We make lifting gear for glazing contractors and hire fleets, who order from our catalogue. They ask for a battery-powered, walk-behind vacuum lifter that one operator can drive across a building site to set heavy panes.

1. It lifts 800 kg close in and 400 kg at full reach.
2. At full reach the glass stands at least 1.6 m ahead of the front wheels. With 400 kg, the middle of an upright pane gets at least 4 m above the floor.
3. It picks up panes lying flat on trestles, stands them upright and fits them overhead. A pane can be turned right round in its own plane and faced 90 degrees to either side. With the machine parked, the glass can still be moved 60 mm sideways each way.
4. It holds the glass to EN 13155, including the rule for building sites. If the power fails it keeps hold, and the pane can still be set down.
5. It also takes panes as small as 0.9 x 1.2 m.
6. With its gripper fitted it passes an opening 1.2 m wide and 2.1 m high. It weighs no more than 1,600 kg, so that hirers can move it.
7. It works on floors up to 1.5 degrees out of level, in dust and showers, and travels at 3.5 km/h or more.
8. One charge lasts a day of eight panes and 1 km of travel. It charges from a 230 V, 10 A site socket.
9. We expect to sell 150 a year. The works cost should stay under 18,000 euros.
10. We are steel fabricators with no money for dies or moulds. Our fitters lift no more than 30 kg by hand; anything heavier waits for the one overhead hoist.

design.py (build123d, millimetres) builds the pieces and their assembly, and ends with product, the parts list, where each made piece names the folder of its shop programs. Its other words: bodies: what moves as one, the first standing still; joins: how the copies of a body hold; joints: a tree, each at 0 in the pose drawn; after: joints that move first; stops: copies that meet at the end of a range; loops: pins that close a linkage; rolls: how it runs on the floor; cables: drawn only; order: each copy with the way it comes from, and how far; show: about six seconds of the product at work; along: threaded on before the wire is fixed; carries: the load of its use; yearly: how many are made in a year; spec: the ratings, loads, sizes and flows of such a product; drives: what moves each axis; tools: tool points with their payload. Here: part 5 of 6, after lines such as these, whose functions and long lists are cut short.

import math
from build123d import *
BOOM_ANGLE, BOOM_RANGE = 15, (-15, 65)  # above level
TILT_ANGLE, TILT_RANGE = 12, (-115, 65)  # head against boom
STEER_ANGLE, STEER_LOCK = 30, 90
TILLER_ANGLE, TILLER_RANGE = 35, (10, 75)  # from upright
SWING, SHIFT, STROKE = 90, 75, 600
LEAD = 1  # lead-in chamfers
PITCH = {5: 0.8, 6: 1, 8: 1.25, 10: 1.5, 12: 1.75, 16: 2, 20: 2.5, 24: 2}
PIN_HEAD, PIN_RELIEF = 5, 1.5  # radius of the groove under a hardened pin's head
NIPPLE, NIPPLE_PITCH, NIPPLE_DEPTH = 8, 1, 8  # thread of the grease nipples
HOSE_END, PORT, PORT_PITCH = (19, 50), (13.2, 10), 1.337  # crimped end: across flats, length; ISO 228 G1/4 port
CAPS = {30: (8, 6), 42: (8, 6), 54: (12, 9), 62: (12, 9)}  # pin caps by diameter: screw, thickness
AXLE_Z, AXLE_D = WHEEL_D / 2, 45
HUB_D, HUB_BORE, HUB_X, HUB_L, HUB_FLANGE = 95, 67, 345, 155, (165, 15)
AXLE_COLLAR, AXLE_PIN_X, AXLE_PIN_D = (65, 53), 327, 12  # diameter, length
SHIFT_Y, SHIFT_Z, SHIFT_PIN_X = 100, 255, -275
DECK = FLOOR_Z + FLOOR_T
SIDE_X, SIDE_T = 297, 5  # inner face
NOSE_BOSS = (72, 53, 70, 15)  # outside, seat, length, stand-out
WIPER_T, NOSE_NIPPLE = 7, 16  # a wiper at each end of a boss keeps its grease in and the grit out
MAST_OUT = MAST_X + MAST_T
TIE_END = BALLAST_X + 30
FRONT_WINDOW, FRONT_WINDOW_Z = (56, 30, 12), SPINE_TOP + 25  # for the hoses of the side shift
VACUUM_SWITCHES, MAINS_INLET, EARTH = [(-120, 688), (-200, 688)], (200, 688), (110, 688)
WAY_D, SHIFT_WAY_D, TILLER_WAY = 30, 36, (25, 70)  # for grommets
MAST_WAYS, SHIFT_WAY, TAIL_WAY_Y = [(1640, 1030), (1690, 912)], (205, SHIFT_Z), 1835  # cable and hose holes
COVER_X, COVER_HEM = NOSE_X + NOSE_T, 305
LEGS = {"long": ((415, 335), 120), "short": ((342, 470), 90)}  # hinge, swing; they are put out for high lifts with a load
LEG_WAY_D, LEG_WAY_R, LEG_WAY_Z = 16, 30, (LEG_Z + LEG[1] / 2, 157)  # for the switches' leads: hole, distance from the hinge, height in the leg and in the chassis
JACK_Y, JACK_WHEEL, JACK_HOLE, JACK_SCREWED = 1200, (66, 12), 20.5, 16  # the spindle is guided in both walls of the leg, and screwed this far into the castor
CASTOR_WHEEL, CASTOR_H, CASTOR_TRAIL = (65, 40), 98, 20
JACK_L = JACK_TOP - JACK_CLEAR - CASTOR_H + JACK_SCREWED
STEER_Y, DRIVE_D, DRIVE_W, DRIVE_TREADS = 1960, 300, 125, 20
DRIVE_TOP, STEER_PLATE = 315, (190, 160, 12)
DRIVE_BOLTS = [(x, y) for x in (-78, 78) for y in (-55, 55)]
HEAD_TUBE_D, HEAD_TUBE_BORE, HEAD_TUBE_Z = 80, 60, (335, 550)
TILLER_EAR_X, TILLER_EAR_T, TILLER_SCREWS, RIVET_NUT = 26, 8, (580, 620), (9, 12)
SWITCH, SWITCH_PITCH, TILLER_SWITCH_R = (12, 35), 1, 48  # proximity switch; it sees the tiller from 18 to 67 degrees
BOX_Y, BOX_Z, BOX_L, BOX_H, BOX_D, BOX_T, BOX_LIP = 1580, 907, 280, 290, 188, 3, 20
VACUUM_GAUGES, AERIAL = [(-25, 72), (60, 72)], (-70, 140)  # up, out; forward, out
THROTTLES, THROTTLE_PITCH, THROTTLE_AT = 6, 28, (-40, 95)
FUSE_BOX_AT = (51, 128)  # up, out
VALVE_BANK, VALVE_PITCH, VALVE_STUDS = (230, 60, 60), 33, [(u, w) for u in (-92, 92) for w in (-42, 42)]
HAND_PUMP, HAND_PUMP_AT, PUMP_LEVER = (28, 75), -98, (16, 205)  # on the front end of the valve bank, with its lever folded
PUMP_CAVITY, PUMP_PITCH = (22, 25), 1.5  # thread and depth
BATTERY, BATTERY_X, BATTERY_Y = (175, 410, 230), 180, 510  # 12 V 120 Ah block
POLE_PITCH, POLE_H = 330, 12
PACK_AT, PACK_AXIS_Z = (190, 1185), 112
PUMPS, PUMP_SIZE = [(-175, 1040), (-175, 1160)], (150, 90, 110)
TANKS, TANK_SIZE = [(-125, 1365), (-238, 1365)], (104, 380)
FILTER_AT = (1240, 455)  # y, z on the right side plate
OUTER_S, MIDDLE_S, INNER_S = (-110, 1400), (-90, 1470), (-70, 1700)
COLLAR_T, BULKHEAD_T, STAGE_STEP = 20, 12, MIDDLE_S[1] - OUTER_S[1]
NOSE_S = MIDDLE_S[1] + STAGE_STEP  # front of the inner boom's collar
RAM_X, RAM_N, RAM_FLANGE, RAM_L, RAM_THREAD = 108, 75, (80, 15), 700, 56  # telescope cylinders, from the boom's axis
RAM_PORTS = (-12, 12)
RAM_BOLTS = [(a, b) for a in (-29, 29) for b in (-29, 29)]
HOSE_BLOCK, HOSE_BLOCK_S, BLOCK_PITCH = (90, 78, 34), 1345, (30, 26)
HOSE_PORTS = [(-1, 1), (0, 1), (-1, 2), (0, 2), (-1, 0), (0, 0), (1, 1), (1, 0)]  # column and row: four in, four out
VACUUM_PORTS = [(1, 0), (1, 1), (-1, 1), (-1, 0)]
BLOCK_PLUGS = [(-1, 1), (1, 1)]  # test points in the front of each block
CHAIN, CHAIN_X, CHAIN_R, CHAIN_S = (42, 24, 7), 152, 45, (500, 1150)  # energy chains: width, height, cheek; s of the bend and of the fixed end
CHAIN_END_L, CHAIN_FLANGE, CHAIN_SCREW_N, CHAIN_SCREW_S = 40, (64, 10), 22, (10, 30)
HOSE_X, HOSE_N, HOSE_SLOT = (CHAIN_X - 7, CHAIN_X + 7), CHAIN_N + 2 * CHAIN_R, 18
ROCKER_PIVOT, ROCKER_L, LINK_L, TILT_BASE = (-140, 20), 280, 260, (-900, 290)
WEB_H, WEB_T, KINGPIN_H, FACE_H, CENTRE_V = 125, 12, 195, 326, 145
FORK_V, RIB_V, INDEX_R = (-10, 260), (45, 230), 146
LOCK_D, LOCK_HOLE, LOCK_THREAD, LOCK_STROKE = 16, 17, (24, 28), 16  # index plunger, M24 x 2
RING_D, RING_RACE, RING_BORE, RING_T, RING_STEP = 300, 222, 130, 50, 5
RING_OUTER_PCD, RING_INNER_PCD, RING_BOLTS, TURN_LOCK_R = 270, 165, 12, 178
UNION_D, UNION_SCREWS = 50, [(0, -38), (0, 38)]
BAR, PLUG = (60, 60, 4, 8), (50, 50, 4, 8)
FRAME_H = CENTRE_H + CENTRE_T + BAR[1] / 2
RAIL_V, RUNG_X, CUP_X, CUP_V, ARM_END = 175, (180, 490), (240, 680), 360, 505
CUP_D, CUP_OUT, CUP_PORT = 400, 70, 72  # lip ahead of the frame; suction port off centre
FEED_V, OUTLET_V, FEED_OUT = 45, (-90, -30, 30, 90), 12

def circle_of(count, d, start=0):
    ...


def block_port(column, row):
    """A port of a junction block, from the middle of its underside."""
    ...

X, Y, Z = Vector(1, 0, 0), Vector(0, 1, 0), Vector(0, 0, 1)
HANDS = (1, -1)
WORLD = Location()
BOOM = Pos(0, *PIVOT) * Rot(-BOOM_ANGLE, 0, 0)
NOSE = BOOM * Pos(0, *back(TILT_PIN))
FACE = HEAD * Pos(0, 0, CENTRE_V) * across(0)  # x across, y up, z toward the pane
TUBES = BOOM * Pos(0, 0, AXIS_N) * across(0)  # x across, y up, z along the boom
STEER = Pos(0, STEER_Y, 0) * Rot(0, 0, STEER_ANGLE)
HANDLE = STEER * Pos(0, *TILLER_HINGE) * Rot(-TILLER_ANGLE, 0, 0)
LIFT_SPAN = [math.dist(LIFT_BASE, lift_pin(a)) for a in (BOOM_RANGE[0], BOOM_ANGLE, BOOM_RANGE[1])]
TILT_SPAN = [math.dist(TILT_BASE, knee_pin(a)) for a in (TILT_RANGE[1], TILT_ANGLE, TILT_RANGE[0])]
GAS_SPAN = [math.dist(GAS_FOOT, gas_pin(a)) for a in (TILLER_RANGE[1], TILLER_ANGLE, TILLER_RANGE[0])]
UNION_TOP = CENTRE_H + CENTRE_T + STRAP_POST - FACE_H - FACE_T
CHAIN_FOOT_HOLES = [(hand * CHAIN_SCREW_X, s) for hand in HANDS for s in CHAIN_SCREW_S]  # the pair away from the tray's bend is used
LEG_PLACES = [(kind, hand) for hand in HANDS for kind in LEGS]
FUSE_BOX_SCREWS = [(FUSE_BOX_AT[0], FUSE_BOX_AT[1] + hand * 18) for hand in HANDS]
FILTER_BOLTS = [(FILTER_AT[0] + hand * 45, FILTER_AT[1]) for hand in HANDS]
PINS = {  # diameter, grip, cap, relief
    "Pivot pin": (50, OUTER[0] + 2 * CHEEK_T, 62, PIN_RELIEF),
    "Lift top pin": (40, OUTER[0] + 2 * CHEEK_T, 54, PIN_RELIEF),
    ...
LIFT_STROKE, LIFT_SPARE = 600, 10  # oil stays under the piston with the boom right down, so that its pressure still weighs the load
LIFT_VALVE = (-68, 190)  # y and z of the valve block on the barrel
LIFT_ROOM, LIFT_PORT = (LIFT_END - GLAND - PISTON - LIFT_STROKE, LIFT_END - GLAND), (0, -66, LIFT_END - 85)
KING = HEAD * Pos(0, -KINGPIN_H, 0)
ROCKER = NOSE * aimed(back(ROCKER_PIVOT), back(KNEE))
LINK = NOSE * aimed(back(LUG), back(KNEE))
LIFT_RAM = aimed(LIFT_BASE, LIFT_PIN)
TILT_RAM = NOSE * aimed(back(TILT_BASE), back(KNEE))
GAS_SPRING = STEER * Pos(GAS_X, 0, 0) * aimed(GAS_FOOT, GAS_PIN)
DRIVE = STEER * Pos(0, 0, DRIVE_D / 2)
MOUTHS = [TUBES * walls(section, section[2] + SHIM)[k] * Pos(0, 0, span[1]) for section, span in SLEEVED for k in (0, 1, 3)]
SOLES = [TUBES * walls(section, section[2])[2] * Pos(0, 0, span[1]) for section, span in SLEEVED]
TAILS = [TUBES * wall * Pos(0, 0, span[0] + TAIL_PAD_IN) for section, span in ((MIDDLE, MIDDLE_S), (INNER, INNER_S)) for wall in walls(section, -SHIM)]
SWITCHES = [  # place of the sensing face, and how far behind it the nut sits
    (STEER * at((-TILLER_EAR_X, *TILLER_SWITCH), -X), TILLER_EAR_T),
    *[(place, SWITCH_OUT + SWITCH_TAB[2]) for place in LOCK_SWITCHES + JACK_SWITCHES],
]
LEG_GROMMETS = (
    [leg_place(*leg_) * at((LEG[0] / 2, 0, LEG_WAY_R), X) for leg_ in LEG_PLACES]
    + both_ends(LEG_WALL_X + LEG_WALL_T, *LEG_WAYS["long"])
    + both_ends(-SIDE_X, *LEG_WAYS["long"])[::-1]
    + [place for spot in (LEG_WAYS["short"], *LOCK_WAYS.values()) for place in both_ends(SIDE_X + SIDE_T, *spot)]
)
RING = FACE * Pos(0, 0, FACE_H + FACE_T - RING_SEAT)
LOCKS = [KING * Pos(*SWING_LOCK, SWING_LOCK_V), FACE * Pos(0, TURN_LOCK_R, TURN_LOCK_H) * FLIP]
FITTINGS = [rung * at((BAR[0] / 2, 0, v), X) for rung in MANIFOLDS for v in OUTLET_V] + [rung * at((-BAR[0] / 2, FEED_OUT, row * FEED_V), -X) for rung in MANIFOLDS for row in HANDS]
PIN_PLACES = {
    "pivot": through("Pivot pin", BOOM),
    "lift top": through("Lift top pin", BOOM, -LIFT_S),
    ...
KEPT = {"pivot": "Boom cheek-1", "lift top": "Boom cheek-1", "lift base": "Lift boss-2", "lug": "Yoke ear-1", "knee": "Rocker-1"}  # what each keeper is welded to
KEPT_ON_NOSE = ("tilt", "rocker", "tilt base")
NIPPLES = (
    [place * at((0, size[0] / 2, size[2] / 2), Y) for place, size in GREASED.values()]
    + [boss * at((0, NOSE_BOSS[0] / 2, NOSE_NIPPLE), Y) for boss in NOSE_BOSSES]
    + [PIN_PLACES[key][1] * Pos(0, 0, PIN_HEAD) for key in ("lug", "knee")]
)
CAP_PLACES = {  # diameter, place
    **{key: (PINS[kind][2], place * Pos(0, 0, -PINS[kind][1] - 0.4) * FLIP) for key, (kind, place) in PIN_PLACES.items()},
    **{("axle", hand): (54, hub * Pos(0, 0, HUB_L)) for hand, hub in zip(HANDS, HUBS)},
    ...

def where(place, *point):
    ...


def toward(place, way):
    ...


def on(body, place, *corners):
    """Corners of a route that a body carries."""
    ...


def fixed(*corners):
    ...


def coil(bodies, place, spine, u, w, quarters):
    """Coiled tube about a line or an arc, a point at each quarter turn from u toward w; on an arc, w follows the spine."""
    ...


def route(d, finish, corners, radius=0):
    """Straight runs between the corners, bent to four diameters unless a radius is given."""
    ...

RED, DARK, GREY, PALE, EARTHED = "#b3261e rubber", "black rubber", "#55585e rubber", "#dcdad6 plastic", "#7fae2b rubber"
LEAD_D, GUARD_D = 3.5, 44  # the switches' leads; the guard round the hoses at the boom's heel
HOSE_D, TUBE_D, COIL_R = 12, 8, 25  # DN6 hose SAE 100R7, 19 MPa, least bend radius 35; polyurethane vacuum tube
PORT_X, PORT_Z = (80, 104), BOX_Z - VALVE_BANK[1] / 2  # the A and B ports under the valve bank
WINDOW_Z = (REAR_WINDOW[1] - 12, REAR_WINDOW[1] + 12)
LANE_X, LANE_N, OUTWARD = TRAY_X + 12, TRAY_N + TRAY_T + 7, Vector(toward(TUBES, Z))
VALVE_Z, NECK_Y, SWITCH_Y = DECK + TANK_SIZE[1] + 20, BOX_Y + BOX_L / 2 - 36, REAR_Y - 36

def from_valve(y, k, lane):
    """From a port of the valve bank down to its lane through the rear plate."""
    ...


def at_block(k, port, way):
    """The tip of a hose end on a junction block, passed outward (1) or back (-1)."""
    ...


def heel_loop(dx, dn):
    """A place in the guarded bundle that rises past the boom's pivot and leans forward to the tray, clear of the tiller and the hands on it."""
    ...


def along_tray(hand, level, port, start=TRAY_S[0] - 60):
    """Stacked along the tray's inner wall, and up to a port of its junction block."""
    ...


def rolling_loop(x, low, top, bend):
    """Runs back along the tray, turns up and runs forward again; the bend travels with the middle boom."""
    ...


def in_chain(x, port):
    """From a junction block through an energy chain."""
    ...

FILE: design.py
def hoses():
    lift_y, shift_y, (px, py) = BOX_Y - 2 * VALVE_PITCH, BOX_Y - VALVE_PITCH, PACK_AT
    throttle_y, throttle_z, tip, (valve_y, valve_z) = BOX_Y + BOX_L / 2 + 20, BOX_Z + THROTTLE_AT[0], 22 + HOSE_END[1], LIFT_VALVE
    tight = [
        from_valve(lift_y - 30, 0, 185) + fixed((185, 1300, WINDOW_Z[0]), (px - 35, py, 520), (px - 35, py, DECK + 180)),  # pressure
        from_valve(lift_y - 30, 1, 209) + fixed((209, 1370, WINDOW_Z[1]), (260, FILTER_AT[0] + 35, 580), (260, FILTER_AT[0] + 35, FILTER_AT[1] + 25)),  # return, through the filter
        fixed((128, BOX_Y + HAND_PUMP_AT, BOX_Z - HAND_PUMP[0] / 2), (128, lift_y - 28, 740), (233, lift_y - 28, WINDOW_Z[1]), (233, py - 60, WINDOW_Z[1]), (px, py - 60, 420), (px, py - 60, DECK + PACK_AXIS_Z + 100)),  # the hand pump draws from the tank
        fixed((SIDE_X - 60, FILTER_AT[0] - 40, FILTER_AT[1]), (px, FILTER_AT[0] - 40, FILTER_AT[1]), (px + 20, py, DECK + 180)),
        *[from_valve(lift_y, k, x) + fixed((x, 1370, WINDOW_Z[k])) + on("lift barrel", LIFT_RAM, (100 + 16 * k, valve_y, valve_z + 60 - 34 * k), (35, valve_y, valve_z + 60 - 34 * k)) for k, x in enumerate((130, 154))],
        on("lift barrel", LIFT_RAM, (0, -66, valve_z + 80), (-40, -66, 480), (0, -66, 640), (0, -66, LIFT_PORT[2] - HOSE_END[1])),
        from_valve(shift_y, 0, 94) + fixed((94, 1120, WINDOW_Z[0]), (-12, 800, FRONT_WINDOW_Z), (-12, 240, FRONT_WINDOW_Z), (-12, 165, SHIFT_Z), (-12, SHIFT_Y + 21, SHIFT_Z)),
        from_valve(shift_y, 1, 110) + fixed((110, 1120, WINDOW_Z[1]), (12, 790, FRONT_WINDOW_Z), (12, SHIFT_WAY[0], FRONT_WINDOW_Z), (110, *SHIFT_WAY), (COVER_X + 30, *SHIFT_WAY), (COVER_X + 30, SHIFT_Y + 21, SHIFT_Z)),
    ]
    wide = []
    for j in range(THROTTLES):
        x, (row, k) = MAST_OUT + THROTTLE_AT[1] + (j - 2.5) * THROTTLE_PITCH, divmod(j, 2)
        y, z, dx, dn = BOX_Y + (2 - row) * VALVE_PITCH, 712 - 18 * row, 13 * (row - 1), 13 * (k - 0.5)
        tight.append(fixed((PORT_X[k], y, PORT_Z), (PORT_X[k], y, z), (x, throttle_y, z), (x, throttle_y, throttle_z - tip)))
        heel = fixed((x, throttle_y, throttle_z + tip), (x, throttle_y, 975)) + heel_loop(dx, dn)
        if row < 2:  # over the outer wall of the right tray, and along it to its junction block
            wide.append(heel + on("boom", TUBES, (210 + dx, HOSE_D * j - 38, 325)) + along_tray(1, j, HOSE_PORTS[j], 460))
        else:  # over the boom to the first telescope cylinder
            port = (RAM_PORTS[k] - RAM_X, RAM_N + 45)
            wide.append(heel + on("boom", TUBES, (205 + dx, -30, 325 - dn), (130, 190 + dn, 330 - dn), (port[0], 190, 440), (*port, 550), (*port, OUTER_S[1] - COLLAR_T - RAM_L - HOSE_END[1])))
    for k, far_x in enumerate(HOSE_X):
        x, n = RAM_X + RAM_PORTS[k], RAM_N - 45
        tight.append(at_block(0, HOSE_PORTS[4 + k], -1) + rolling_loop(x, LANE_N, n, 600) + on("middle", TUBES, (x, n, MIDDLE_S[1] - COLLAR_T - RAM_L - HOSE_END[1])))
        slack = on("inner", TUBES, (far_x, HOSE_N, NOSE_S + 50), (100 + 50 * k, 30 * k - 135, 1790), (92 + 16 * k, 90, 1880), (92 + 16 * k, 260 + 20 * k, 1800 + 20 * k))  # hangs beside the nose
        wide.append(in_chain(far_x, HOSE_PORTS[6 + k]) + slack + on("tilt barrel", TILT_RAM, (100 + 16 * k, 72, 120 - 30 * k), (30, 72, 120 - 30 * k)))
    guard = route(GUARD_D, "black plastic", heel_loop(0, 0), 3 * GUARD_D)
    return [route(HOSE_D, DARK, corners) for corners in tight] + [route(HOSE_D, DARK, corners, 3 * GUARD_D) for corners in wide] + [guard]


def vacuum_tubes():
    lines, gauges, h = [], [], FRAME_H
    for k, ((tx, ty), (px, py), (sx, sz)) in enumerate(zip(TANKS, PUMPS[::-1], VACUUM_SWITCHES)):
        out, x, v = tx + 16 * (2 * k - 1), -HOSE_X[k], 10 - 20 * k
        spine = [(x - COIL_R - 10, y, z) for y, z in ((430 - 70 * k, 55), (120, -185 + 70 * k), (-190 + 70 * k, 55))]
        gauge_x, gauge_y, gauge_z = -MAST_OUT - VACUUM_GAUGES[k][1], 1640 - 34 * k, BOX_Z + VACUUM_GAUGES[k][0]
        gauges.append(fixed((out, ty - 16, VALVE_Z + 20), (out, ty - 16, 608), (out, 1500, 608), (gauge_x - 4, gauge_y, 640), (gauge_x - 4, gauge_y, gauge_z), (gauge_x, NECK_Y, gauge_z)))
        lines += [
            fixed((tx, ty - 22, VALVE_Z), (tx, 1270, VALVE_Z), (px + 45, py, 340), (px + 45, py, DECK + PUMP_SIZE[2])),
            fixed((tx - 8, ty - 22, VALVE_Z + 10), (tx - 8, 1305, VALVE_Z + 10), (sx - 5, 1305, sz), (sx - 5, SWITCH_Y, sz)),
            fixed((out, ty + 16, VALVE_Z + 20), (out, ty + 16, 596), (out, 1560, 596), (-70 - 10 * k, 1760, 596), (-70 - 10 * k, 1760, 1090))
            + on("boom", BOOM, (-90 - 10 * k, 170, 0)) + on("boom", TUBES, (-90 - 10 * k, LANE_N, -60)) + along_tray(-1, k, VACUUM_PORTS[k]),
            in_chain(x, VACUUM_PORTS[2 + k]) + on("inner", TUBES, (x, HOSE_N, NOSE_S + 30)) + coil(["inner", "inner", "yoke", "bracket"], NOSE, spine, X, None, range(4 * (30 - 7 * k) + 3))
            + on("bracket", FACE, (x - 2 * COIL_R - 10, v - 60, FACE_H - 20), (-110, v, FACE_H - 20), (2 - UNION_D / 2, v, FACE_H - 20)),
        ]
    middle, rear = h - 68, h - 68 - COIL_R  # of the small coils behind the frame
    for hand in HANDS:  # each circuit feeds every other cup, so that the pane stays balanced if one leaks
        tip = RUNG_X[0] + BAR[0] / 2 + 14
        for v in (-FEED_V, FEED_V):
            lines.append(on("frame", FACE, (hand * 23, 0, h - 19), (hand * 55, 0, h - 19), (hand * 100, v, h + FEED_OUT), (hand * (RUNG_X[0] - BAR[0] / 2 - 14), v, h + FEED_OUT)))
        for v, (near, outer) in zip(OUTLET_V, ((1, 0), (-1, 1), (1, 1), (-1, 0))):
            s, row, port = hand * near, math.copysign(1, v), CUP_X[outer] - CUP_PORT
            x, cross, start = tip + 46 + 40 * outer, row * (232 + 5 * hand), row * 258
            if near < 0:  # behind the rail to the other side
                way = [(hand * x, v, h), (hand * x, v + 25 * row, middle), (hand * x, cross, rear + 5 * hand), *([(s * 400, cross, rear + 5 * hand), (s * 480, v, rear)] if outer else [(0, cross, rear + 5 * hand), (s * 70, start, rear)])]
            else:
                way = [(hand * 380, v, h), (hand * 460, v, rear)] if outer else [(hand * x, v, h), (hand * (x + 15), row * 135, h - 52), (hand * (x + 15), start, middle + COIL_R)]
            spine = [(s * (port - COIL_R), u, middle) for u in ((v, row * 130) if outer else (start, row * CUP_V))]
            turns = coil(["frame"], FACE, spine, X * s, Z, range(3, 20) if outer else range(1 if near > 0 else 3, 21))
            tail = [(s * (port + 25), row * 137, rear), (s * port, row * CUP_V, middle)] if outer else []
            lines.append(on("frame", FACE, (hand * tip, v, h), *way) + turns + on("frame", FACE, *tail, (s * port, row * CUP_V, h + BAR[1] / 2)))
    return [route(TUBE_D, PALE, corners, 60) for corners in lines] + [route(6, PALE, corners) for corners in gauges]


# ================================================================ the product
def copies(name, first=1, last=None):
    return [f"{name}-{k}" for k in range(first, (last or first) + 1)]


def one(*names):
    return [f"{name}-1" for name in names]


def numbered(key, table, kind):
    """The name of the copy at that key among those of its kind."""
    names = [kind(entry) for entry in table.values()]
    k = list(table).index(key)
    return f"{names[k]}-{names[:k + 1].count(names[k])}"


def pin_of(key):
    return numbered(key, PIN_PLACES, lambda entry: entry[0])


def cap_of(key):
    return [numbered(key, CAP_PLACES, lambda entry: f"Cap {entry[0]}"), numbered(key, CAP_PLACES, lambda entry: f"Cap screw {CAPS[entry[0]][0]}")]


def pinned(*keys):
    return [name for key in keys for name in (pin_of(key), *cap_of(key))]


def leg_of(kind, hand):
    return f"{kind.capitalize()} leg-{HANDS.index(hand) + 1}"


def put(names, way=None, travel=None, place=WORLD):
    step = {"put": [names] if isinstance(names, str) else names}
    if way is not None:
        step["from"] = toward(place, way)
    if travel:
        step["travel"] = travel
    return step


def steered(names, *moves):
    return {"put": [names] if isinstance(names, str) else names, "path": [list(move) for move in moves]}


def group(name, *steps):
    return {"group": name, "steps": list(steps)}


def capped(key):
    return [put(name, Z, 60, CAP_PLACES[key][1]) for name in cap_of(key)]


def pin_in(key):
    kind, place = PIN_PLACES[key]
    return [put(pin_of(key), Z, PINS[kind][1] + 2 * PIN_HEAD, place), *capped(key)]


def from_both_sides(name, first=1, travel=60, place=WORLD):
    return [put(f"{name}-{first + k}", X * hand, travel, place) for k, hand in enumerate(HANDS)]


def pads_on(stage):
    """The four pads of a mouth are laid on the tube that will go in, three of them with inserts and shims."""
    return [step for k in range(3 * stage, 3 * stage + 3) for step in (
        group(f"pad {k + 1}", put(f"Mouth pad-{k + 1}"), put(copies("Pad insert", 2 * k + 1, 2 * k + 2), Y, 15, MOUTHS[k])), put(f"@pad {k + 1}", Y, 30, MOUTHS[k]),
        put(f"Pad shim-{k + 1}", Y, 30, MOUTHS[k]),
    )] + [put(f"Sole pad-{stage + 1}", Y, 30, SOLES[stage])]


def tube_in(name, travel, stage):
    """A tube goes into the next with its pads, and over the end of the rod that moves it."""
    screw, k = ("Outer pad screw", "Middle pad screw")[stage], stage + 1
    return [
        put(f"Rod washer-{k + 2}", Z, 70, TUBES), put(f"Rod sleeve-{k}", Z, 70, TUBES), put(name, Z, travel, TUBES),
        *[put(copies(screw, 2 * j + 1, 2 * j + 2), Y, 20, MOUTHS[3 * stage + j]) for j in range(3)],
        put(f"Sole keeper-{k}", Y, 50, SOLES[stage]), put(copies("Sole bolt", 2 * k - 1, 2 * k), Z, 26, TUBES), put(f"Rod washer-{k}", Z, 40, TUBES), put(f"Rod nut-{k}", Z, 40, TUBES),
    ]


def tail_pads_on(first):
    return [step for k in range(first, first + 4) for step in (
        put(f"Pad shim-{k + 7}", Y, 30, TAILS[k]), put(f"Tail pad-{k + 1}", Y, 30, TAILS[k]), put(copies("Tail screw", 2 * k + 1, 2 * k + 2), Y, 30, TAILS[k]),
    )]


def nipple_in(k):
    return put(f"Grease nipple-{k}", Z, 15, NIPPLES[k - 1])


def switch_in(k):
    return [put(f"{piece}-{k}", Z, 30, SWITCHES[k - 1][0]) for piece in ("Proximity switch", "Switch nut")]


def grommet_in(k):
    return put(f"Leg grommet-{k}", Z, 12, LEG_GROMMETS[k - 1])


def sleeves_in(*bars):
    return put([f"Cup sleeve-{k + 1}" for k, bar in enumerate(CUP_BARS) if bar in bars], Z, 70, FACE)


def joint(name, kind, on, moves, place, axis, span=None, **more):
    return {"name": name, "type": kind, "on": on, "moves": moves, "at": where(place), "axis": toward(place, axis), **({"range": list(span)} if span else {}), **more}


def long_leg_out(name):
    """The long leg on the side of the leg of that name, swung right out."""
    return {name.replace("short", "long") + " leg": LEGS["long"][1]}


def about(span):
    return span[0] - span[1], span[2] - span[1]


def made(material, finish, *names):
    return {name: {"folder": name.lower().replace(" ", "_"), "material": material, "finish": finish} for name in names}


def standard(size, *names, finish="zinc steel"):
    return {name: {"bought": size, "finish": finish} for name in names}


def unit(title, finish, material, grams, *threads, **more):
    return {"bought": title, "finish": finish, "material": material, "grams": grams, **({"threads": list(threads)} if threads else {}), **more}


def thread(male, d, start, end, pitch=None):
    return {"male": male, "d": d, "pitch": pitch or PITCH[d], "from": list(start), "to": list(end)}


def joined(how, first, *others):
    return [[first, other, how] for other in others]


YELLOW, BLACK, ZINC = "#f7b500 paint", "#1b1b1d paint", "zinc steel"
S355, S235, SHEET, PIN_STEEL = "structural steel S355", "mild steel S235", "steel DC01", "alloy steel 42CrMo4"
NECK = thread(True, 22, (0, 0, 0), (0, 0, -36), 1.5)
BLOCK_THREADS = [thread(False, 6, (x, 0, 0), (x, 14, 0)) for x in (-25, 25)] + [
    thread(False, PORT[0], (*block_port(*port), HOSE_BLOCK[2] / 2), (*block_port(*port), HOSE_BLOCK[2] / 2 - PORT[1] - 3), PORT_PITCH) for port in BLOCK_PLUGS
]
PORT_STUD = thread(True, PORT[0], (0, 0, 0), (0, 0, -PORT[1]), PORT_PITCH)
LIFT_CYLINDER = f"hydraulic cylinder 90/50 x {LIFT_STROKE}, 16 MPa, with greased eyes, double counterbalance valve and a pressure transducer on each side"
TILT_CYLINDER = f"hydraulic cylinder 100/40 x {TILT_SPAN[2] - TILT_SPAN[0]:.0f}, 16 MPa, with greased eyes, double counterbalance valve and a CAN pressure transducer on each side"
RAM_CYLINDER = f"hydraulic cylinder 50/30 x {STROKE}, 16 MPa, front flange, with pilot check valves"
SHIFT_CYLINDER = f"hydraulic cylinder 32/18 x {2 * SHIFT}, 16 MPa, rear flange"
DRIVE_UNIT = "drive wheel unit 300 x 125, motor 24 V 1200 W, gearbox 30:1, spring brake, Hall sensors"
TILLER_HEAD = "pallet truck tiller head 24 V with throttle, function keys and belly switch"
SLEWING_RING = "sealed ball slewing ring 300 x 130 x 55"
PLUNGER = f"self-returning spring index plunger {LOCK_D} mm with 24 V sensor for the pin home, hardened, long body M24 x 2, stroke {LOCK_STROKE}"
CASTOR = f"compact heavy-duty swivel castor {CASTOR_WHEEL[0]} x {CASTOR_WHEEL[1]} with socket M20, cast polyamide wheel on ball bearings, 650 kg rolling"
VALVES = "bank of five 4/3 solenoid valves 24 V 25 W with hand levers, emergency hand pump 8 cm3 with check and relief valves, flow control plates for lift and side shift and a pilot check plate for side shift"
TAPER_BEARING = "taper roller bearing 32008 with lip seal, packed with grease"
RADIO_HANDSET = "radio handset with twelve keys, stop button, its own cells and a magnet in its back"
UNION = "two-way rotary union for vacuum"
CUP = "vacuum cup 400 with sprung swivel stem M16 and cock"
GAS = "gas spring 19/8, 250 N"
FRONT_WHEEL = "solid rubber wheel 390 x 80"
WHEEL_SIDES = list(zip(("right", "left"), HANDS, (1, 2)))
CUP_BARS = ["Cup arm-2", "End bar-2", "Cup arm-1", "End bar-1", "Cup arm-4", "End bar-2", "Cup arm-3", "End bar-1"]  # the tube that each cup sits on
LEG_NAMES = [f"{'right' if hand > 0 else 'left'} {kind}" for kind, hand in LEG_PLACES]
LEG_ROWS = [(k + 1, name, *leg_) for k, (name, leg_) in enumerate(zip(LEG_NAMES, LEG_PLACES))]

product = {
    "name": "Walk-behind vacuum glazing robot, 800 kg",
    "yearly": 150,
    "pieces": {
        **made(S355, YELLOW, "Floor", "Mast plate", "Mast front", "Mast back", "Tail end", "Tail plate", "Head tube", "Mast boss", "Lift boss", "Front plate", "Rear plate", "Right side plate", "Left side plate"),
        **made(S355, YELLOW, "Right nose cheek", "Left nose cheek", "Nose boss", "Bumper", "Leg plate", "Leg post", "Steering stop", "Battery frame", "Long leg", "Short leg", "Leg sleeve", "Pin keeper"),
        **made(S355, YELLOW, "Spine lid", "Spine bulkhead", "Haunch plate", "Leg wall", "Leg rib", "Switch tab", "Jack nut", "Shift arm", "Shift lug"),
        **made(S355, YELLOW, "Outer boom", "Boom cheek", "Cheek web", "Heel plate", "Lifting eye", "Outer collar", "Tray pad", "Rocker", "Rocker hub", "Tilt link", "Link spacer"),
        **made(S355, YELLOW, "Yoke ear", "Yoke hub", "Yoke web", "Index plate", "Yoke top", "Swing sleeve", "Swing rib", "Swing stop", "Lock arm", "Lock boss", "Face plate"),
        **made(S355, YELLOW, "Centre plate", "Rail", "Manifold rung", "Rung", "Cup arm", "Union strap", "Rail extension", "End plate", "End bar", "Clamp plate", "Cup sleeve"),
        **made(S355, BLACK, "Middle boom", "Middle collar", "Inner boom", "Inner collar", "Nose bulkhead", "Nose plate", "Wheel hub", "Hub flange", "Axle collar"),
        "Nose keeper": {"folder": "pin_keeper", "material": S355, "finish": BLACK},
        **made(S355, BLACK, "Steering stem", "Steering plate", "Tiller hub", "Tiller foot", "Tiller ear", "Tiller stop", "Tiller tube"),
        **made(S235, BLACK, "Ballast plate"),
        **made(S235, ZINC, "Battery bar", "Jack wheel", "Rod sleeve", "Sole keeper", "Bearing spacer", "Strap post", "Cap 30", "Cap 42", "Cap 54", "Cap 62"),
        **made(SHEET, BLACK, "Hood top", "Right hood bevel", "Left hood bevel", "Hood skirt", "Hood face", "Nose cover", "Cover side"),
        **made(SHEET, BLACK, "Right box wall", "Left box wall", "Box floor", "Right box top", "Left box top", "Box lid"),
        **made("stainless steel 304", "stainless steel", "Right tray", "Left tray", "Pad shim"),
        **made(PIN_STEEL, ZINC, *PINS, "Leg lock"),
        **made(PIN_STEEL, "chrome", "Axle", "Kingpin"),
        **made("phosphor bronze", "bronze", "Pivot bush", "Axle bush", "Wrist bush", "Rocker bush", "Link bush"),
        **made("PA6", "#a9a59c plastic", "Tail pad", "Mouth pad", "Sole pad"),
        # Screws in tapped holes get threadlocker, except those that carry current.
        **standard("ISO4762 M6x8", "Earth screw"),
        **standard("ISO7089 M6", "Earth washer"),
        **standard("CLINCH M5", "Clinch nut"),
        **standard("STUD M6x18", "Unit stud"),
        **standard("INSERT M5x5", "Pad insert", finish="brass"),
        **standard("ISO4762 M6x16", "Bay screw", "Union screw", "Sensor screw"),
        **standard("ISO4762 M6x12", "Clip screw"),
        **standard("ISO4762 M6x30", "Chain head screw"),
        **standard("ISO4762 M8x12", "Box screw"),
        **standard("ISO4762 M5x12", "Middle pad screw", "Outer pad screw"),
        **standard("ISO4762 M8x20", "Shift screw"),
        **standard("ISO4762 M8x40", "Gas spring foot screw"),
        **standard("ISO4762 M8x90", "Gas spring top screw"),
        **standard("ISO4762 M10x20", "Pack screw"),
        **standard("ISO4762 M10x35", "Flange screw"),
        **standard("ISO4017 M10x30", "Drive bolt"),  # a spanner reaches them under the tail
        **standard("ISO4762 M10x70", "Extension screw"),  # tightened to 15 N m
        **standard("ISO4762 M12x35", "Outer ring screw"),
        **standard("ISO4762 M12x50", "Inner ring screw"),
        **standard("ISO4762 M12x60", "Strap screw"),
        **standard("ISO7380 M5x8", "Lid screw", "Hood screw"),
        **standard("ISO7380 M6x20", "Head screw"),
        **standard("ISO7380 M6x12", "Cover screw", "Tray screw", "Block screw"),
        **standard("ISO7380 M5x10", "Fuse box screw", "Chain foot screw"),
        **standard("ISO7380 M5x12", "Throttle screw"),
        **standard("ISO10642 M5x10", "Tail screw"),
        **standard("ISO10642 M8x20", "Cap screw 8"),
        **standard("ISO10642 M12x30", "Cap screw 12"),
        **standard("ISO4017 M8x75", "Clamp bolt"),  # tightened to 7 N m
        **standard("ISO4017 M8x12", "Pole bolt"),
        **standard("ISO4017 M8x25", "Sole bolt"),
        **standard("ISO4026 M8x20", "Kingpin screw"),
        **standard("ISO4035 M12x1", "Switch nut"),
        **standard("ISO4017 M10x16", "Filter bolt"),
        **standard("ISO4017 M12x20", "Wheel bolt"),
        **standard("ISO7040 M6", "Unit nut"),
        **standard("ISO7040 M8", "Gas spring nut", "Battery nut"),
        **standard("ISO7040 M10", "Extension nut"),
        **standard("ISO7040 M16", "Cup nut"),
        **standard("ISO7040 M20", "Tie nut", "Rod nut"),
        **standard("ISO7089 M16", "Cup washer"),
        **standard("ISO7089 M20", "Tie washer"),

        **standard(f"ISO2338 {AXLE_PIN_D}x60", "Collar dowel", finish="steel"),
        **standard("ROD M8x270", "Battery rod"),
        **standard(f"ROD M20x{JACK_L}", "Jack spindle"),  # class 8.8
        **standard(f"ROD M20x{2 * TIE_END}", "Tie rod"),
        "Rod washer": unit("large washer ISO 7093 M20", ZINC, "steel", 78),
        "Castor head": unit(CASTOR, ZINC, "steel", 130, thread(False, 20, (0, 0, CASTOR_H), (0, 0, CASTOR_H - JACK_SCREWED - LEAD))),
        "Castor fork": unit(CASTOR, ZINC, "steel", 330),
        "Castor wheel": unit(CASTOR, "#c8502d plastic", "PA6", 200),
        "Wiper": unit(f"metal-cased wiper {AXLE_D} x {NOSE_BOSS[1]} x {WIPER_T}", "black rubber", "rubber NBR", 12),
        "Cable clip": unit("rubber-lined P-clip DIN 3016, 20 x 15", ZINC, "steel", 15),
        "Stem key": unit("parallel key DIN 6885 B 12 x 8 x 45", "steel", "steel", 34),
        "Rivet nut": unit("flush rivet nut M6", ZINC, "steel", 3, thread(False, 6, (0, 0, 0), (0, 0, -RIVET_NUT[1]))),
        "Grease nipple": unit("grease nipple DIN 71412 A M8 x 1", ZINC, "steel", 4, thread(True, NIPPLE, (0, 0, 0), (0, 0, -5.5), NIPPLE_PITCH)),
        "Tyre": unit(FRONT_WHEEL, "#2e2d2d rubber", "rubber", 6800),
        "Rim": unit(FRONT_WHEEL, "#3a3a3c paint", "steel", 3200),
        "Wheel bearing inner": unit("ball bearing 6009-2RS", "steel", "steel", 110),
        "Wheel bearing outer": unit("ball bearing 6009-2RS", "steel", "steel", 135),
        "Steering cone": unit(TAPER_BEARING, "steel", "steel", 170),
        "Steering cup": unit(TAPER_BEARING, "steel", "steel", 100),
        "Drive housing": unit(DRIVE_UNIT, BLACK, "steel", 30000, *[thread(False, 10, (x, y, DRIVE_TOP - DRIVE_D / 2), (x, y, DRIVE_TOP - DRIVE_D / 2 - 22)) for x, y in DRIVE_BOLTS]),
        "Drive wheel": unit(DRIVE_UNIT, "#44464a rubber", "rubber", 14000),
        "Tiller head": unit(TILLER_HEAD, "#5d6168 plastic", "PA6-GF30", 900),
        "Tiller grip": unit(TILLER_HEAD, "black plastic", "PA6-GF30", 250),
        "Thumb wheel": unit(TILLER_HEAD, "#f2c230 plastic", "PA6", 90),
        "Belly button": unit(TILLER_HEAD, "#b5273b plastic", "PA6", 60),
        "Gas spring barrel": unit(GAS, BLACK, "steel", 140),
        "Gas spring rod": unit(GAS, "chrome", "steel", 70),
        "Lift barrel": unit(LIFT_CYLINDER, BLACK, "steel", 25000, thread(False, PORT[0], LIFT_PORT, (*LIFT_PORT[:2], LIFT_PORT[2] + PORT[1] + 3), PORT_PITCH)),
        "Hose end": unit("crimped hose end DN6 with adaptor G1/4", ZINC, "steel", 80, PORT_STUD),
        "Block plug": unit("hexagon plug G1/4 with seal", ZINC, "steel", 25, PORT_STUD),
        "Lift rod": unit(LIFT_CYLINDER, "chrome", "steel", 14500),
        "Tilt barrel": unit(TILT_CYLINDER, BLACK, "steel", 13000),
        "Tilt rod": unit(TILT_CYLINDER, "chrome", "steel", 7500),
        "Telescope barrel": unit(RAM_CYLINDER, BLACK, "steel", 6500, *[thread(False, 10, (*spot, 0), (*spot, -RAM_FLANGE[1])) for spot in RAM_BOLTS]),
        "Telescope rod": unit(RAM_CYLINDER, "chrome", "steel", 4500, thread(True, 20, (0, 0, RAM_THREAD), (0, 0, 4))),
        "Shift barrel": unit(SHIFT_CYLINDER, ZINC, "steel", 1900),
        "Shift rod": unit(SHIFT_CYLINDER, "chrome", "steel", 1000),
        "Inner ring": unit(SLEWING_RING, "steel", "steel", 9000),
        "Outer ring": unit(SLEWING_RING, "blackened steel", "steel", 11000, *[thread(False, 12, (*spot, RING_STEP + RING_T), (*spot, RING_STEP)) for spot in circle_of(RING_BOLTS, RING_OUTER_PCD)]),
        "Lock body": unit(PLUNGER, ZINC, "steel", 140, thread(True, LOCK_THREAD[0], (0, 0, 0), (0, 0, -LOCK_THREAD[1]))),
        "Lock sensor": unit(PLUNGER, "black plastic", "PA6", 2),
        "Lock pin": unit(PLUNGER, "blackened steel", "steel", 230),
        "Union body": unit(UNION, YELLOW, "aluminium", 500),
        "Union rotor": unit(UNION, "blackened steel", "steel", 600, *[thread(False, 6, (x, 0, UNION_TOP), (x, 0, UNION_TOP - 14)) for x in (-12, 12)]),
        "Cup pad": unit(CUP, "#eeeef2 rubber", "silicone", 2000),
        "Cup back": unit(CUP, "aluminium", "aluminium", 2100, thread(True, 16, (0, 0, -BAR[1] - 24), (0, 0, -BAR[1] + 10))),
        "Tube cap": unit("ribbed insert for 60 x 60 tube", "black plastic", "LDPE", 25),
        "Fitting": unit("push-in fitting 8 mm, M10 x 1", "nickel", "brass", 15, thread(True, 10, (0, 0, 0), (0, 0, -7), 1)),
        "Hose block": unit("four-way hose junction block G1/4 with its hose ends", BLACK, "aluminium", 1150, *BLOCK_THREADS),
        "Vacuum block": unit("two-way junction block G1/4 with its tube ends", BLACK, "aluminium", 900, *BLOCK_THREADS),
        "Chain foot": unit("fixed end of an energy chain 42 x 24, R45, 1700 long, self-supporting over 1.3 m", "black plastic", "PA6-GF30", 35,
                           *[thread(False, 5, (x, -CHAIN[1] / 2, s), (x, 10 - CHAIN[1] / 2, s)) for x, s in CHAIN_FOOT_HOLES]),
        "Chain head": unit("flanged end for an energy chain 42 x 24", "black plastic", "PA6-GF30", 60, *[thread(False, 6, (0, n, 0), (0, n, CHAIN_FLANGE[1])) for n in (-CHAIN_SCREW_N, CHAIN_SCREW_N)]),
        "Battery": unit("sealed lead-acid battery 12 V 120 Ah", "#303236 plastic", "ABS", 35000, *[thread(False, 8, (0, y, BATTERY[2] + POLE_H), (0, y, BATTERY[2] + POLE_H - 15)) for y in (-POLE_PITCH / 2, POLE_PITCH / 2)]),
        "Terminal fuse": unit("triple terminal fuse block 58 V with fuses 175 A, 30 A and 30 A", "#c21f2c plastic", "brass", 150),
        "Power pack": unit("hydraulic power pack 24 V 2000 W, 5.5 l/min, 16 MPa, 12 l tank, with relief valve and start contactor", "#25282c paint", "steel", 30000),
        "Valve bank": unit(VALVES, "#39568a paint", "steel", 11300, thread(False, PUMP_CAVITY[0], (HAND_PUMP_AT, 0, VALVE_BANK[2]), (HAND_PUMP_AT, 0, VALVE_BANK[2] - PUMP_CAVITY[1]), PUMP_PITCH)),
        "Hand pump": unit(VALVES, "#c21f2c paint", "steel", 700, thread(True, PUMP_CAVITY[0], (0, 0, 0), (0, 0, LEAD - PUMP_CAVITY[1]), PUMP_PITCH)),
        "Throttle bank": unit("bank of six hydraulic throttle valves G1/4 with their hose ends", "blackened steel", "steel", 2800),
        "Vacuum pump": unit("diaphragm vacuum pump 24 V 60 W, 35 l/min, -85 kPa", "aluminium", "aluminium", 1900),
        "Vacuum tank": unit("vacuum tank 2.8 l", "#39568a paint", "steel", 2700, thread(False, 20, (0, 0, TANK_SIZE[1]), (0, 0, TANK_SIZE[1] - 10), 1.5)),
        "Vacuum valve": unit("vacuum filter with water trap, check valve and 3/2 solenoid valve 24 V 8 W, which vents the cups only when powered", "brass", "brass", 450, thread(True, 20, (0, 0, 0), (0, 0, -10), 1.5)),
        "Charger": unit("battery charger 24 V 15 A, with its own input fuse and a drive inhibit contact", "aluminium", "aluminium", 2600),
        "Traction controller": unit("traction motor controller 24 V 150 A with brake output", "#2a2d33 plastic", "aluminium", 900),
        "Radio and relay unit": unit("programmable controller 24 V with radio receiver, CAN, 24 short-circuit-proof outputs and 32 inputs, in its case", "#d9a514 plastic", "ABS", 450),
        "Handset": unit(RADIO_HANDSET, "#f2c230 plastic", "PA6-GF30", 380),
        "Handset magnet": unit(RADIO_HANDSET, "nickel", "ferrite magnet", 40),
        "Aerial": unit("stub aerial 433 MHz with its lead", "black plastic", "ABS", 60, NECK),
        "Boom sensor": unit("draw-wire length sensor 3.5 m with two-axis inclinometer, 24 V, CAN", "#2a2d33 plastic", "aluminium", 850),
        "Head sensor": unit("inclinometer 360 degrees with two switch inputs, 24 V, CAN", "#2a2d33 plastic", "aluminium", 90),
        "Sensor box": unit("eight-way M12 sensor distribution box 24 V with its keyed plugs", "#2a2d33 plastic", "PA6", 260),
        "Wire stop": unit("threaded stop M6 for 1 mm wire", "stainless steel", "stainless steel", 5, thread(True, 6, (0, 0, 0), (0, 0, -BULKHEAD_T))),
        "Proximity switch": unit("flush inductive proximity switch M12 x 1, 24 V, 4 mm, normally open", "nickel", "brass", 25, thread(True, SWITCH[0], (0, 0, SWITCH[1]), (0, 0, 0), SWITCH_PITCH)),
        "Main contactor": unit("DC contactor 24 V 200 A", "black plastic", "bakelite", 550),
        "Stop button": unit("emergency stop button 22 mm, 24 V 10 A", "#c21f2c plastic", "PA6", 70, NECK),
        "Isolator": unit("two-pole battery isolator switch 24 V 200 A", "#c21f2c plastic", "PA6", 160, NECK),
        "Battery gauge": unit("battery gauge 24 V", "black plastic", "ABS", 60, NECK),
        "Alarm": unit("flashing power-failure buzzer 24 V 1 W with its own rechargeable NiMH back-up, which sounds when its loop opens or its supply fails", "#d8452a plastic", "PC", 55, NECK),
        "Vacuum switch": unit("digital vacuum switch 24 V with 10 A pump relay and alarm contact, on at -75 kPa, off at -80 kPa, alarm at -70 kPa", "#c9ccd1 plastic", "ABS", 80, NECK),
        "Vacuum gauge": unit("dial vacuum gauge 50 mm, -100 to 0 kPa", "stainless steel", "stainless steel", 110, NECK),
        "Mains inlet": unit("capped charging inlet 230 V 10 A with earth, IP44", "#2c5aa0 plastic", "PA6", 60, NECK),
        "Oil filter": unit("return line filter G3/8, 25 um", "aluminium", "aluminium", 1100, *[thread(False, 10, (0, y - FILTER_AT[0], 0), (-16, y - FILTER_AT[0], 0)) for y, _ in FILTER_BOLTS]),
        "Fuse box": unit("six-way blade fuse box 24 V with minus bar and fuses 7.5, 7.5, 7.5, 3, 2 and 1 A", "black plastic", "PA6", 90, *[thread(False, 5, (out - FUSE_BOX_AT[1], 0, 0), (out - FUSE_BOX_AT[1], 0, 10)) for _, out in FUSE_BOX_SCREWS]),
        "Grommet": unit(f"cable grommet {WAY_D}", "black rubber", "rubber EPDM", 4),
        "Tiller grommet": unit(f"cable grommet {TILLER_WAY[0]}", "black rubber", "rubber EPDM", 1),
        "Shift grommet": unit(f"cable grommet {SHIFT_WAY_D}", "black rubber", "rubber EPDM", 4),
        "Leg grommet": unit(f"cable grommet {LEG_WAY_D}", "black rubber", "rubber EPDM", 1),
        "Slot trim": unit("edge grommet strip for 3 mm sheet", "black rubber", "rubber EPDM", 12),
        "Window trim": unit("edge grommet strip for 8 mm plate", "black rubber", "rubber EPDM", 15),
        "Front trim": unit("edge grommet strip for 15 mm plate", "black rubber", "rubber EPDM", 10),
        "Panel nut": unit("panel nut M22 x 1.5", "black plastic", "PA6", 3, thread(False, 22, (0, 0, 0), (0, 0, 5), 1.5)),
    },
    "bodies": {
        "chassis": one("Floor"),
        "axle": one("Axle", "Shift arm", "Shift rod") + copies("Axle collar", 1, 2) + copies("Collar dowel", 1, 2) + copies("Shift lug", 1, 2) + copies("Wheel bearing inner", 1, 4) + copies("Bearing spacer", 1, 2)
        + pinned("shift") + cap_of(("axle", 1)) + cap_of(("axle", -1)),
        **{f"{name} wheels": [f"Wheel hub-{k}", *[c for piece in ("Hub flange", "Wheel bearing outer", "Rim", "Tyre") for c in copies(piece, 2 * k - 1, 2 * k)], *copies("Wheel bolt", 10 * k - 9, 10 * k)] for name, _, k in WHEEL_SIDES},
        "steering": one("Steering stem", "Steering plate", "Drive housing", "Tiller hub", "Tiller foot", "Stem key", "Gas spring foot screw", "Cable clip", "Clip screw", "Proximity switch", "Switch nut") + copies("Steering cone", 1, 2) + copies("Drive bolt", 1, 4) + copies("Tiller stop", 1, 2)
        + copies("Tiller ear", 1, 2) + ["Gas spring nut-2"] + cap_of("stem") + pinned("tiller"),
        "drive wheel": one("Drive wheel"),
        "tiller": one("Tiller tube", "Tiller head", "Thumb wheel", "Belly button", "Gas spring top screw", "Gas spring nut", "Tiller grommet") + copies("Tiller grip", 1, 2) + copies("Head screw", 1, 2) + copies("Rivet nut", 1, 2),
        "gas barrel": one("Gas spring barrel"),
        "gas rod": one("Gas spring rod"),
        "lift barrel": one("Lift barrel", "Hose end"),
        "lift rod": one("Lift rod"),
        "boom": one("Outer boom", "Cheek web", "Heel plate", "Lifting eye", "Outer collar", "Right tray", "Left tray", "Sole pad", "Sole keeper", "Telescope barrel", "Hose block", "Vacuum block", "Boom sensor")
        + [c for piece in ("Boom cheek", "Pin keeper", "Sole bolt", "Chain foot", "Sensor screw") for c in copies(piece, 1, 2)] + copies("Lift boss", 3, 4)
        + [c for piece in ("Tray pad", "Block screw", "Block plug", "Chain foot screw", "Flange screw") for c in copies(piece, 1, 4)]
        + copies("Tray screw", 1, 8) + copies("Mouth pad", 1, 3) + copies("Pad insert", 1, 6) + copies("Outer pad screw", 1, 6) + copies("Pad shim", 1, 3) + pinned("pivot", "lift top"),
        "middle": one("Middle boom", "Middle collar", "Telescope rod", "Rod sleeve", "Rod washer", "Rod nut") + ["Rod washer-3", "Telescope barrel-2", "Sole pad-2", "Sole keeper-2"] + copies("Sole bolt", 3, 4)
        + copies("Tail pad", 1, 4) + copies("Tail screw", 1, 8) + copies("Mouth pad", 4, 6) + copies("Pad insert", 7, 12) + copies("Middle pad screw", 1, 6) + copies("Flange screw", 5, 8) + copies("Pad shim", 4, 10),
        "inner": one("Inner boom", "Inner collar", "Nose bulkhead", "Wire stop") + copies("Nose plate", 1, 2) + ["Telescope rod-2", "Rod sleeve-2", "Rod washer-2", "Rod washer-4", "Rod nut-2"]
        + copies("Tail pad", 5, 8) + copies("Tail screw", 9, 16) + copies("Pad shim", 11, 14) + copies("Chain head", 1, 2) + copies("Chain head screw", 1, 4) + copies("Nose keeper", 1, 3) + pinned(*KEPT_ON_NOSE),
        "tilt barrel": one("Tilt barrel"),
        "tilt rod": one("Tilt rod"),
        "rocker": one("Rocker hub") + ["Grease nipple-2", "Grease nipple-8", "Pin keeper-5"] + copies("Rocker", 1, 2) + copies("Rocker bush", 1, 2) + pinned("knee"),
        "links": one("Link spacer") + copies("Tilt link", 1, 2) + copies("Link bush", 1, 4),
        "yoke": one("Yoke hub", "Yoke web", "Index plate", "Yoke top", "Kingpin", "Kingpin screw") + ["Grease nipple-3", "Grease nipple-7", "Pin keeper-4"] + copies("Yoke ear", 1, 2) + copies("Wrist bush", 1, 2)
        + one("Head sensor") + copies("Sensor screw", 3, 4) + pinned("lug") + cap_of("kingpin top") + cap_of("kingpin foot"),
        "bracket": one("Swing sleeve", "Swing stop", "Lock arm", "Face plate", "Inner ring", "Union body") + copies("Lock boss", 1, 2) + copies("Swing rib", 1, 2) + ["Grease nipple-4"]
        + copies("Wrist bush", 3, 4) + copies("Lock body", 1, 2) + copies("Lock sensor", 1, 2) + copies("Inner ring screw", 1, 12) + copies("Union screw", 1, 2),
        "swing lock pin": ["Lock pin-1"],
        "rotation lock pin": ["Lock pin-2"],
        "frame": one("Centre plate", "Outer ring", "Union rotor", "Union strap") + copies("Union screw", 3, 4) + copies("Outer ring screw", 1, 10) + copies("Clamp bolt", 1, 16) + copies("Fitting", 1, len(FITTINGS))
        + [c for piece in ("Rail", "Manifold rung", "Rung", "Strap post", "Strap screw", "End bar") for c in copies(piece, 1, 2)]
        + [c for piece in ("Cup arm", "Rail extension", "End plate", "Extension screw", "Extension nut", "Clamp plate") for c in copies(piece, 1, 4)]
        + [c for piece in ("Tube cap", "Cup sleeve", "Cup pad", "Cup back", "Cup washer", "Cup nut") for c in copies(piece, 1, 8)],
        **{f"{name} leg": [leg_of(kind, hand), f"Leg sleeve-{k}", f"Leg grommet-{k}"] for k, name, kind, hand in LEG_ROWS},
        **{f"{name} nut": [f"Jack nut-{k}", f"Switch tab-{k + 4}", f"Proximity switch-{k + 5}", f"Switch nut-{k + 5}"] for k, name, *_ in LEG_ROWS},
        **{f"{name} jack": [f"Jack spindle-{k}", f"Jack wheel-{k}", f"Castor head-{k}"] for k, name, *_ in LEG_ROWS},
        **{f"{name} castor": [f"Castor fork-{k}"] for k, name, *_ in LEG_ROWS},
        **{f"{name} castor wheel": [f"Castor wheel-{k}"] for k, name, *_ in LEG_ROWS},
        **{f"{name} lock": [f"Leg lock-{k}"] for k, name, *_ in LEG_ROWS},
    },
    "joins": [  # welds are MAG fillets; those of the sheet covers are TIG, ground flush
        *[j for plate in copies("Mast plate", 1, 2) for j in joined("weld", plate, *one("Floor", "Mast front", "Mast back", "Tail end", "Mast boss", "Front plate", "Rear plate"), *copies("Tail plate", 1, 2))],
        *[j for plate in copies("Mast plate", 1, 2) for j in joined("weld", plate, *one("Spine lid", "Haunch plate"), *copies("Spine bulkhead", 1, 2))],
        *joined("weld", "Spine lid-1", "Spine bulkhead-1", "Front plate-1"), *joined("weld", "Floor-1", *copies("Spine bulkhead", 1, 2)), *joined("weld", "Haunch plate-1", "Spine bulkhead-2", "Mast front-1"),
        *joined("weld", "Head tube-1", *copies("Tail plate", 1, 2)),
        *joined("weld", "Floor-1", "Front plate-1", "Rear plate-1", *copies("Battery frame", 1, 2)),
        *[j for k, plate in enumerate(one("Right side plate", "Left side plate"), 1) for j in joined("weld", plate, *one("Floor", "Front plate", "Rear plate"), f"Leg plate-{k}", f"Leg rib-{k}", f"Leg post-{2 * k - 1}")],
        *[j for k, plate in enumerate(one("Right side plate", "Left side plate"), 1) for j in joined("press", plate, *copies("Leg grommet", 6 + k, len(LEG_GROMMETS))[::2])],
        *[j for k, cheek in enumerate(one("Right nose cheek", "Left nose cheek"), 1) for j in joined("weld", cheek, "Front plate-1", "Bumper-1", f"Nose boss-{k}")],
        *[j for k in (1, 2) for j in (
            [f"Lift boss-{k}", f"Mast plate-{k}", "weld"], [f"Lift boss-{k + 2}", f"Boom cheek-{k}", "weld"],
            [f"Pivot bush-{k}", "Mast boss-1", "press"], *joined("press", f"Nose boss-{k}", f"Axle bush-{k}", f"Wiper-{k + 2}"), [f"Wiper-{k}", f"Axle bush-{k}", "press"],
            [f"Steering cup-{k}", "Head tube-1", "press"], [f"Rivet nut-{k}", "Tiller tube-1", "crimp"],
            [f"Collar dowel-{k}", f"Axle collar-{k}", "press"], [f"Collar dowel-{k}", "Axle-1", "press"], [f"Shift lug-{k}", "Shift arm-1", "weld"],
            *joined("weld", f"Tiller ear-{k}", "Tiller foot-1", *copies("Tiller stop", 1, 2)), [f"Cover side-{k}", "Nose cover-1", "weld"], [f"Hood skirt-{k}", "Hood face-1", "weld"],
            [f"Boom cheek-{k}", "Outer boom-1", "weld"], [f"Boom cheek-{k}", "Cheek web-1", "weld"],
            [f"Nose plate-{k}", "Inner collar-1", "weld"], [f"Nose plate-{k}", "Nose bulkhead-1", "weld"],
            [f"Rocker-{k}", "Rocker hub-1", "weld"], [f"Rocker bush-{k}", "Rocker hub-1", "press"], [f"Tilt link-{k}", "Link spacer-1", "weld"],
            [f"Wrist bush-{k}", "Yoke hub-1", "press"], [f"Wrist bush-{k + 2}", "Swing sleeve-1", "press"],
            *joined("weld", f"Yoke ear-{k}", *one("Yoke hub", "Yoke web", "Index plate", "Yoke top")),
            *joined("weld", f"Rail-{k}", "Centre plate-1", *copies("Manifold rung", 1, 2), *copies("Rung", 1, 2), *copies("Cup arm", 2 * k - 1, 2 * k)),
            [f"Manifold rung-{k}", "Centre plate-1", "weld"], *joined("weld", f"Swing rib-{k}", "Swing sleeve-1", "Face plate-1"),
            *[j for tie in (f"Leg wall-{k}", f"Leg rib-{k}", f"Leg post-{2 * k}") for j in joined("weld", tie, "Floor-1", f"Leg plate-{k}")],
            *joined("weld", f"Leg wall-{k}", "Front plate-1", f"Leg rib-{k}"), [f"Leg post-{2 * k}", f"Leg rib-{k}", "weld"], [f"Leg grommet-{k + 4}", f"Leg wall-{k}", "press"],
            *joined("weld", f"Leg plate-{k}", "Front plate-1", *copies("Switch tab", 2 * k - 1, 2 * k)),
        )],
        *[j for k in range(1, 5) for j in (
            [f"Hub flange-{k}", f"Wheel hub-{(k + 1) // 2}", "weld"], [f"Wheel bearing outer-{k}", f"Wheel hub-{(k + 1) // 2}", "press"],
            [f"Link bush-{k}", f"Tilt link-{(k + 1) // 2}", "press"], [f"Tray pad-{k}", "Outer boom-1", "weld"], [f"End plate-{k}", f"Rail extension-{k}", "weld"],
        )],
        *[j for k, _, kind, hand in LEG_ROWS for j in (
            [leg_of(kind, hand), f"Leg sleeve-{k}", "weld"], [leg_of(kind, hand), f"Leg grommet-{k}", "press"], [f"Jack nut-{k}", f"Switch tab-{k + 4}", "weld"], [f"Jack spindle-{k}", f"Jack wheel-{k}", "weld"],
        )],
        *[[f"Pin keeper-{k}", plate, "weld"] for k, plate in enumerate(KEPT.values(), 1)], *joined("weld", "Nose plate-1", *copies("Nose keeper", 1, 3)),
        ["Handset magnet-1", "Ballast plate-8", "magnet"],
        ["Shift arm-1", "Axle collar-2", "weld"], ["Steering stem-1", "Steering plate-1", "weld"], ["Tiller hub-1", "Tiller foot-1", "weld"],
        ["Steering cone-1", "Steering stem-1", "press"], ["Steering stop-1", "Tail plate-1", "weld"],
        *[j for k, hand in enumerate(("Right", "Left"), 1) for j in (
            *joined("weld", f"{hand} box wall-1", f"Box floor-{k}", f"{hand} box top-1"), *joined("weld", f"{hand} hood bevel-1", "Hood top-1", f"Hood skirt-{k}"),
        )],
        ["Hood face-1", "Hood top-1", "weld"],
        *joined("press", "Left box wall-1", *copies("Unit stud", 1, 6), *copies("Clinch nut", 9, 14)), *joined("press", "Right box wall-1", *copies("Unit stud", 7, 10), *copies("Clinch nut", 1, 8)),
        *joined("press", "Left box wall-1", *copies("Grommet", 2, 3)), ["Grommet-1", "Right box wall-1", "press"],
        ["Grommet-4", "Tail plate-1", "press"], ["Tiller grommet-1", "Tiller tube-1", "press"], ["Shift grommet-1", "Right nose cheek-1", "press"],
        *[j for k in (1, 2) for j in ([f"Slot trim-{k}", f"Box floor-{k}", "press"], [f"Window trim-{k}", "Rear plate-1", "press"])],
        ["Front trim-1", "Front plate-1", "press"],
        *[j for k in range(1, 7) for j in joined("press", f"Mouth pad-{k}", *copies("Pad insert", 2 * k - 1, 2 * k))],  # knurled and melted in
        *joined("weld", "Outer boom-1", *one("Heel plate", "Lifting eye", "Outer collar", "Cheek web")),
        ["Middle boom-1", "Middle collar-1", "weld"], *joined("weld", "Inner boom-1", "Inner collar-1", "Nose bulkhead-1"),
        *joined("weld", "Swing stop-1", "Swing rib-2", "Face plate-1"), *joined("weld", "Lock arm-1", "Swing sleeve-1", "Lock boss-1"), ["Lock boss-2", "Face plate-1", "weld"],
        *[j for k, bar in enumerate(CUP_BARS, 1) for j in ([f"Cup sleeve-{k}", bar, "weld"], [f"Tube cap-{k}", bar, "press"])],
    ],
    "joints": [
        joint("side shift", "slide", "chassis", "axle", Pos(0, 0, AXLE_Z), X, (-SHIFT, SHIFT)),
        *[joint(f"{name} wheels", "hinge", "axle", f"{name} wheels", Pos(hand * (HUB_X + HUB_L / 2), 0, AXLE_Z), X) for name, hand, _ in WHEEL_SIDES],
        joint("steering", "hinge", "chassis", "steering", STEER * Pos(0, 0, sum(HEAD_TUBE_Z) / 2), Z, (-STEER_LOCK - STEER_ANGLE, STEER_LOCK - STEER_ANGLE), holds_by="hand"),
        joint("travel", "hinge", "steering", "drive wheel", DRIVE, X),
        joint("tiller", "hinge", "steering", "tiller", HANDLE, -X, [a - TILLER_ANGLE for a in TILLER_RANGE], holds_by="hand"),  # let go, the gas spring stands it up
        joint("gas spring swing", "hinge", "steering", "gas barrel", GAS_SPRING, X),
        joint("gas spring stroke", "slide", "gas barrel", "gas rod", GAS_SPRING, Z, about(GAS_SPAN)),
        joint("lift", "hinge", "chassis", "boom", BOOM, -X, [a - BOOM_ANGLE for a in BOOM_RANGE]),
        joint("lift cylinder swing", "hinge", "chassis", "lift barrel", LIFT_RAM, X),
        joint("lift cylinder stroke", "slide", "lift barrel", "lift rod", LIFT_RAM, Z, about(LIFT_SPAN)),
        joint("telescope 1", "slide", "boom", "middle", TUBES * Pos(0, 0, OUTER_S[1]), Z, (0, STROKE)),
        joint("telescope 2", "slide", "middle", "inner", TUBES * Pos(0, 0, MIDDLE_S[1]), Z, (0, STROKE)),
        joint("tilt", "hinge", "inner", "yoke", NOSE, -X, [a - TILT_ANGLE for a in TILT_RANGE]),
        joint("rocker", "hinge", "inner", "rocker", ROCKER, X),
        joint("links", "hinge", "rocker", "links", LINK * Pos(0, 0, LINK_L), X),
        joint("tilt cylinder swing", "hinge", "inner", "tilt barrel", TILT_RAM, X),
        joint("tilt cylinder stroke", "slide", "tilt barrel", "tilt rod", TILT_RAM, Z, about(TILT_SPAN)),
        # swing and rotation are turned by hand with the pane plumb; no powered move runs until both pins are home again
        joint("swing", "hinge", "yoke", "bracket", KING * Pos(0, 0, sum(FORK_V) / 2), Z, (-SWING, SWING), after={"swing lock": LOCK_STROKE}, holds_by=["Lock pin-1", "Index plate-1"]),
        joint("rotation", "hinge", "bracket", "frame", RING * Pos(0, 0, RING_T / 2), Z, after={"rotation lock": LOCK_STROKE}, holds_by=["Lock pin-2", "Centre plate-1"]),
        *[joint(f"{name} lock", "slide", "bracket", f"{name} lock pin", LOCKS[k - 1], Z, (0, LOCK_STROKE), holds_by=[f"Lock body-{k}", f"Lock pin-{k}"]) for k, name in ((1, "swing"), (2, "rotation"))],
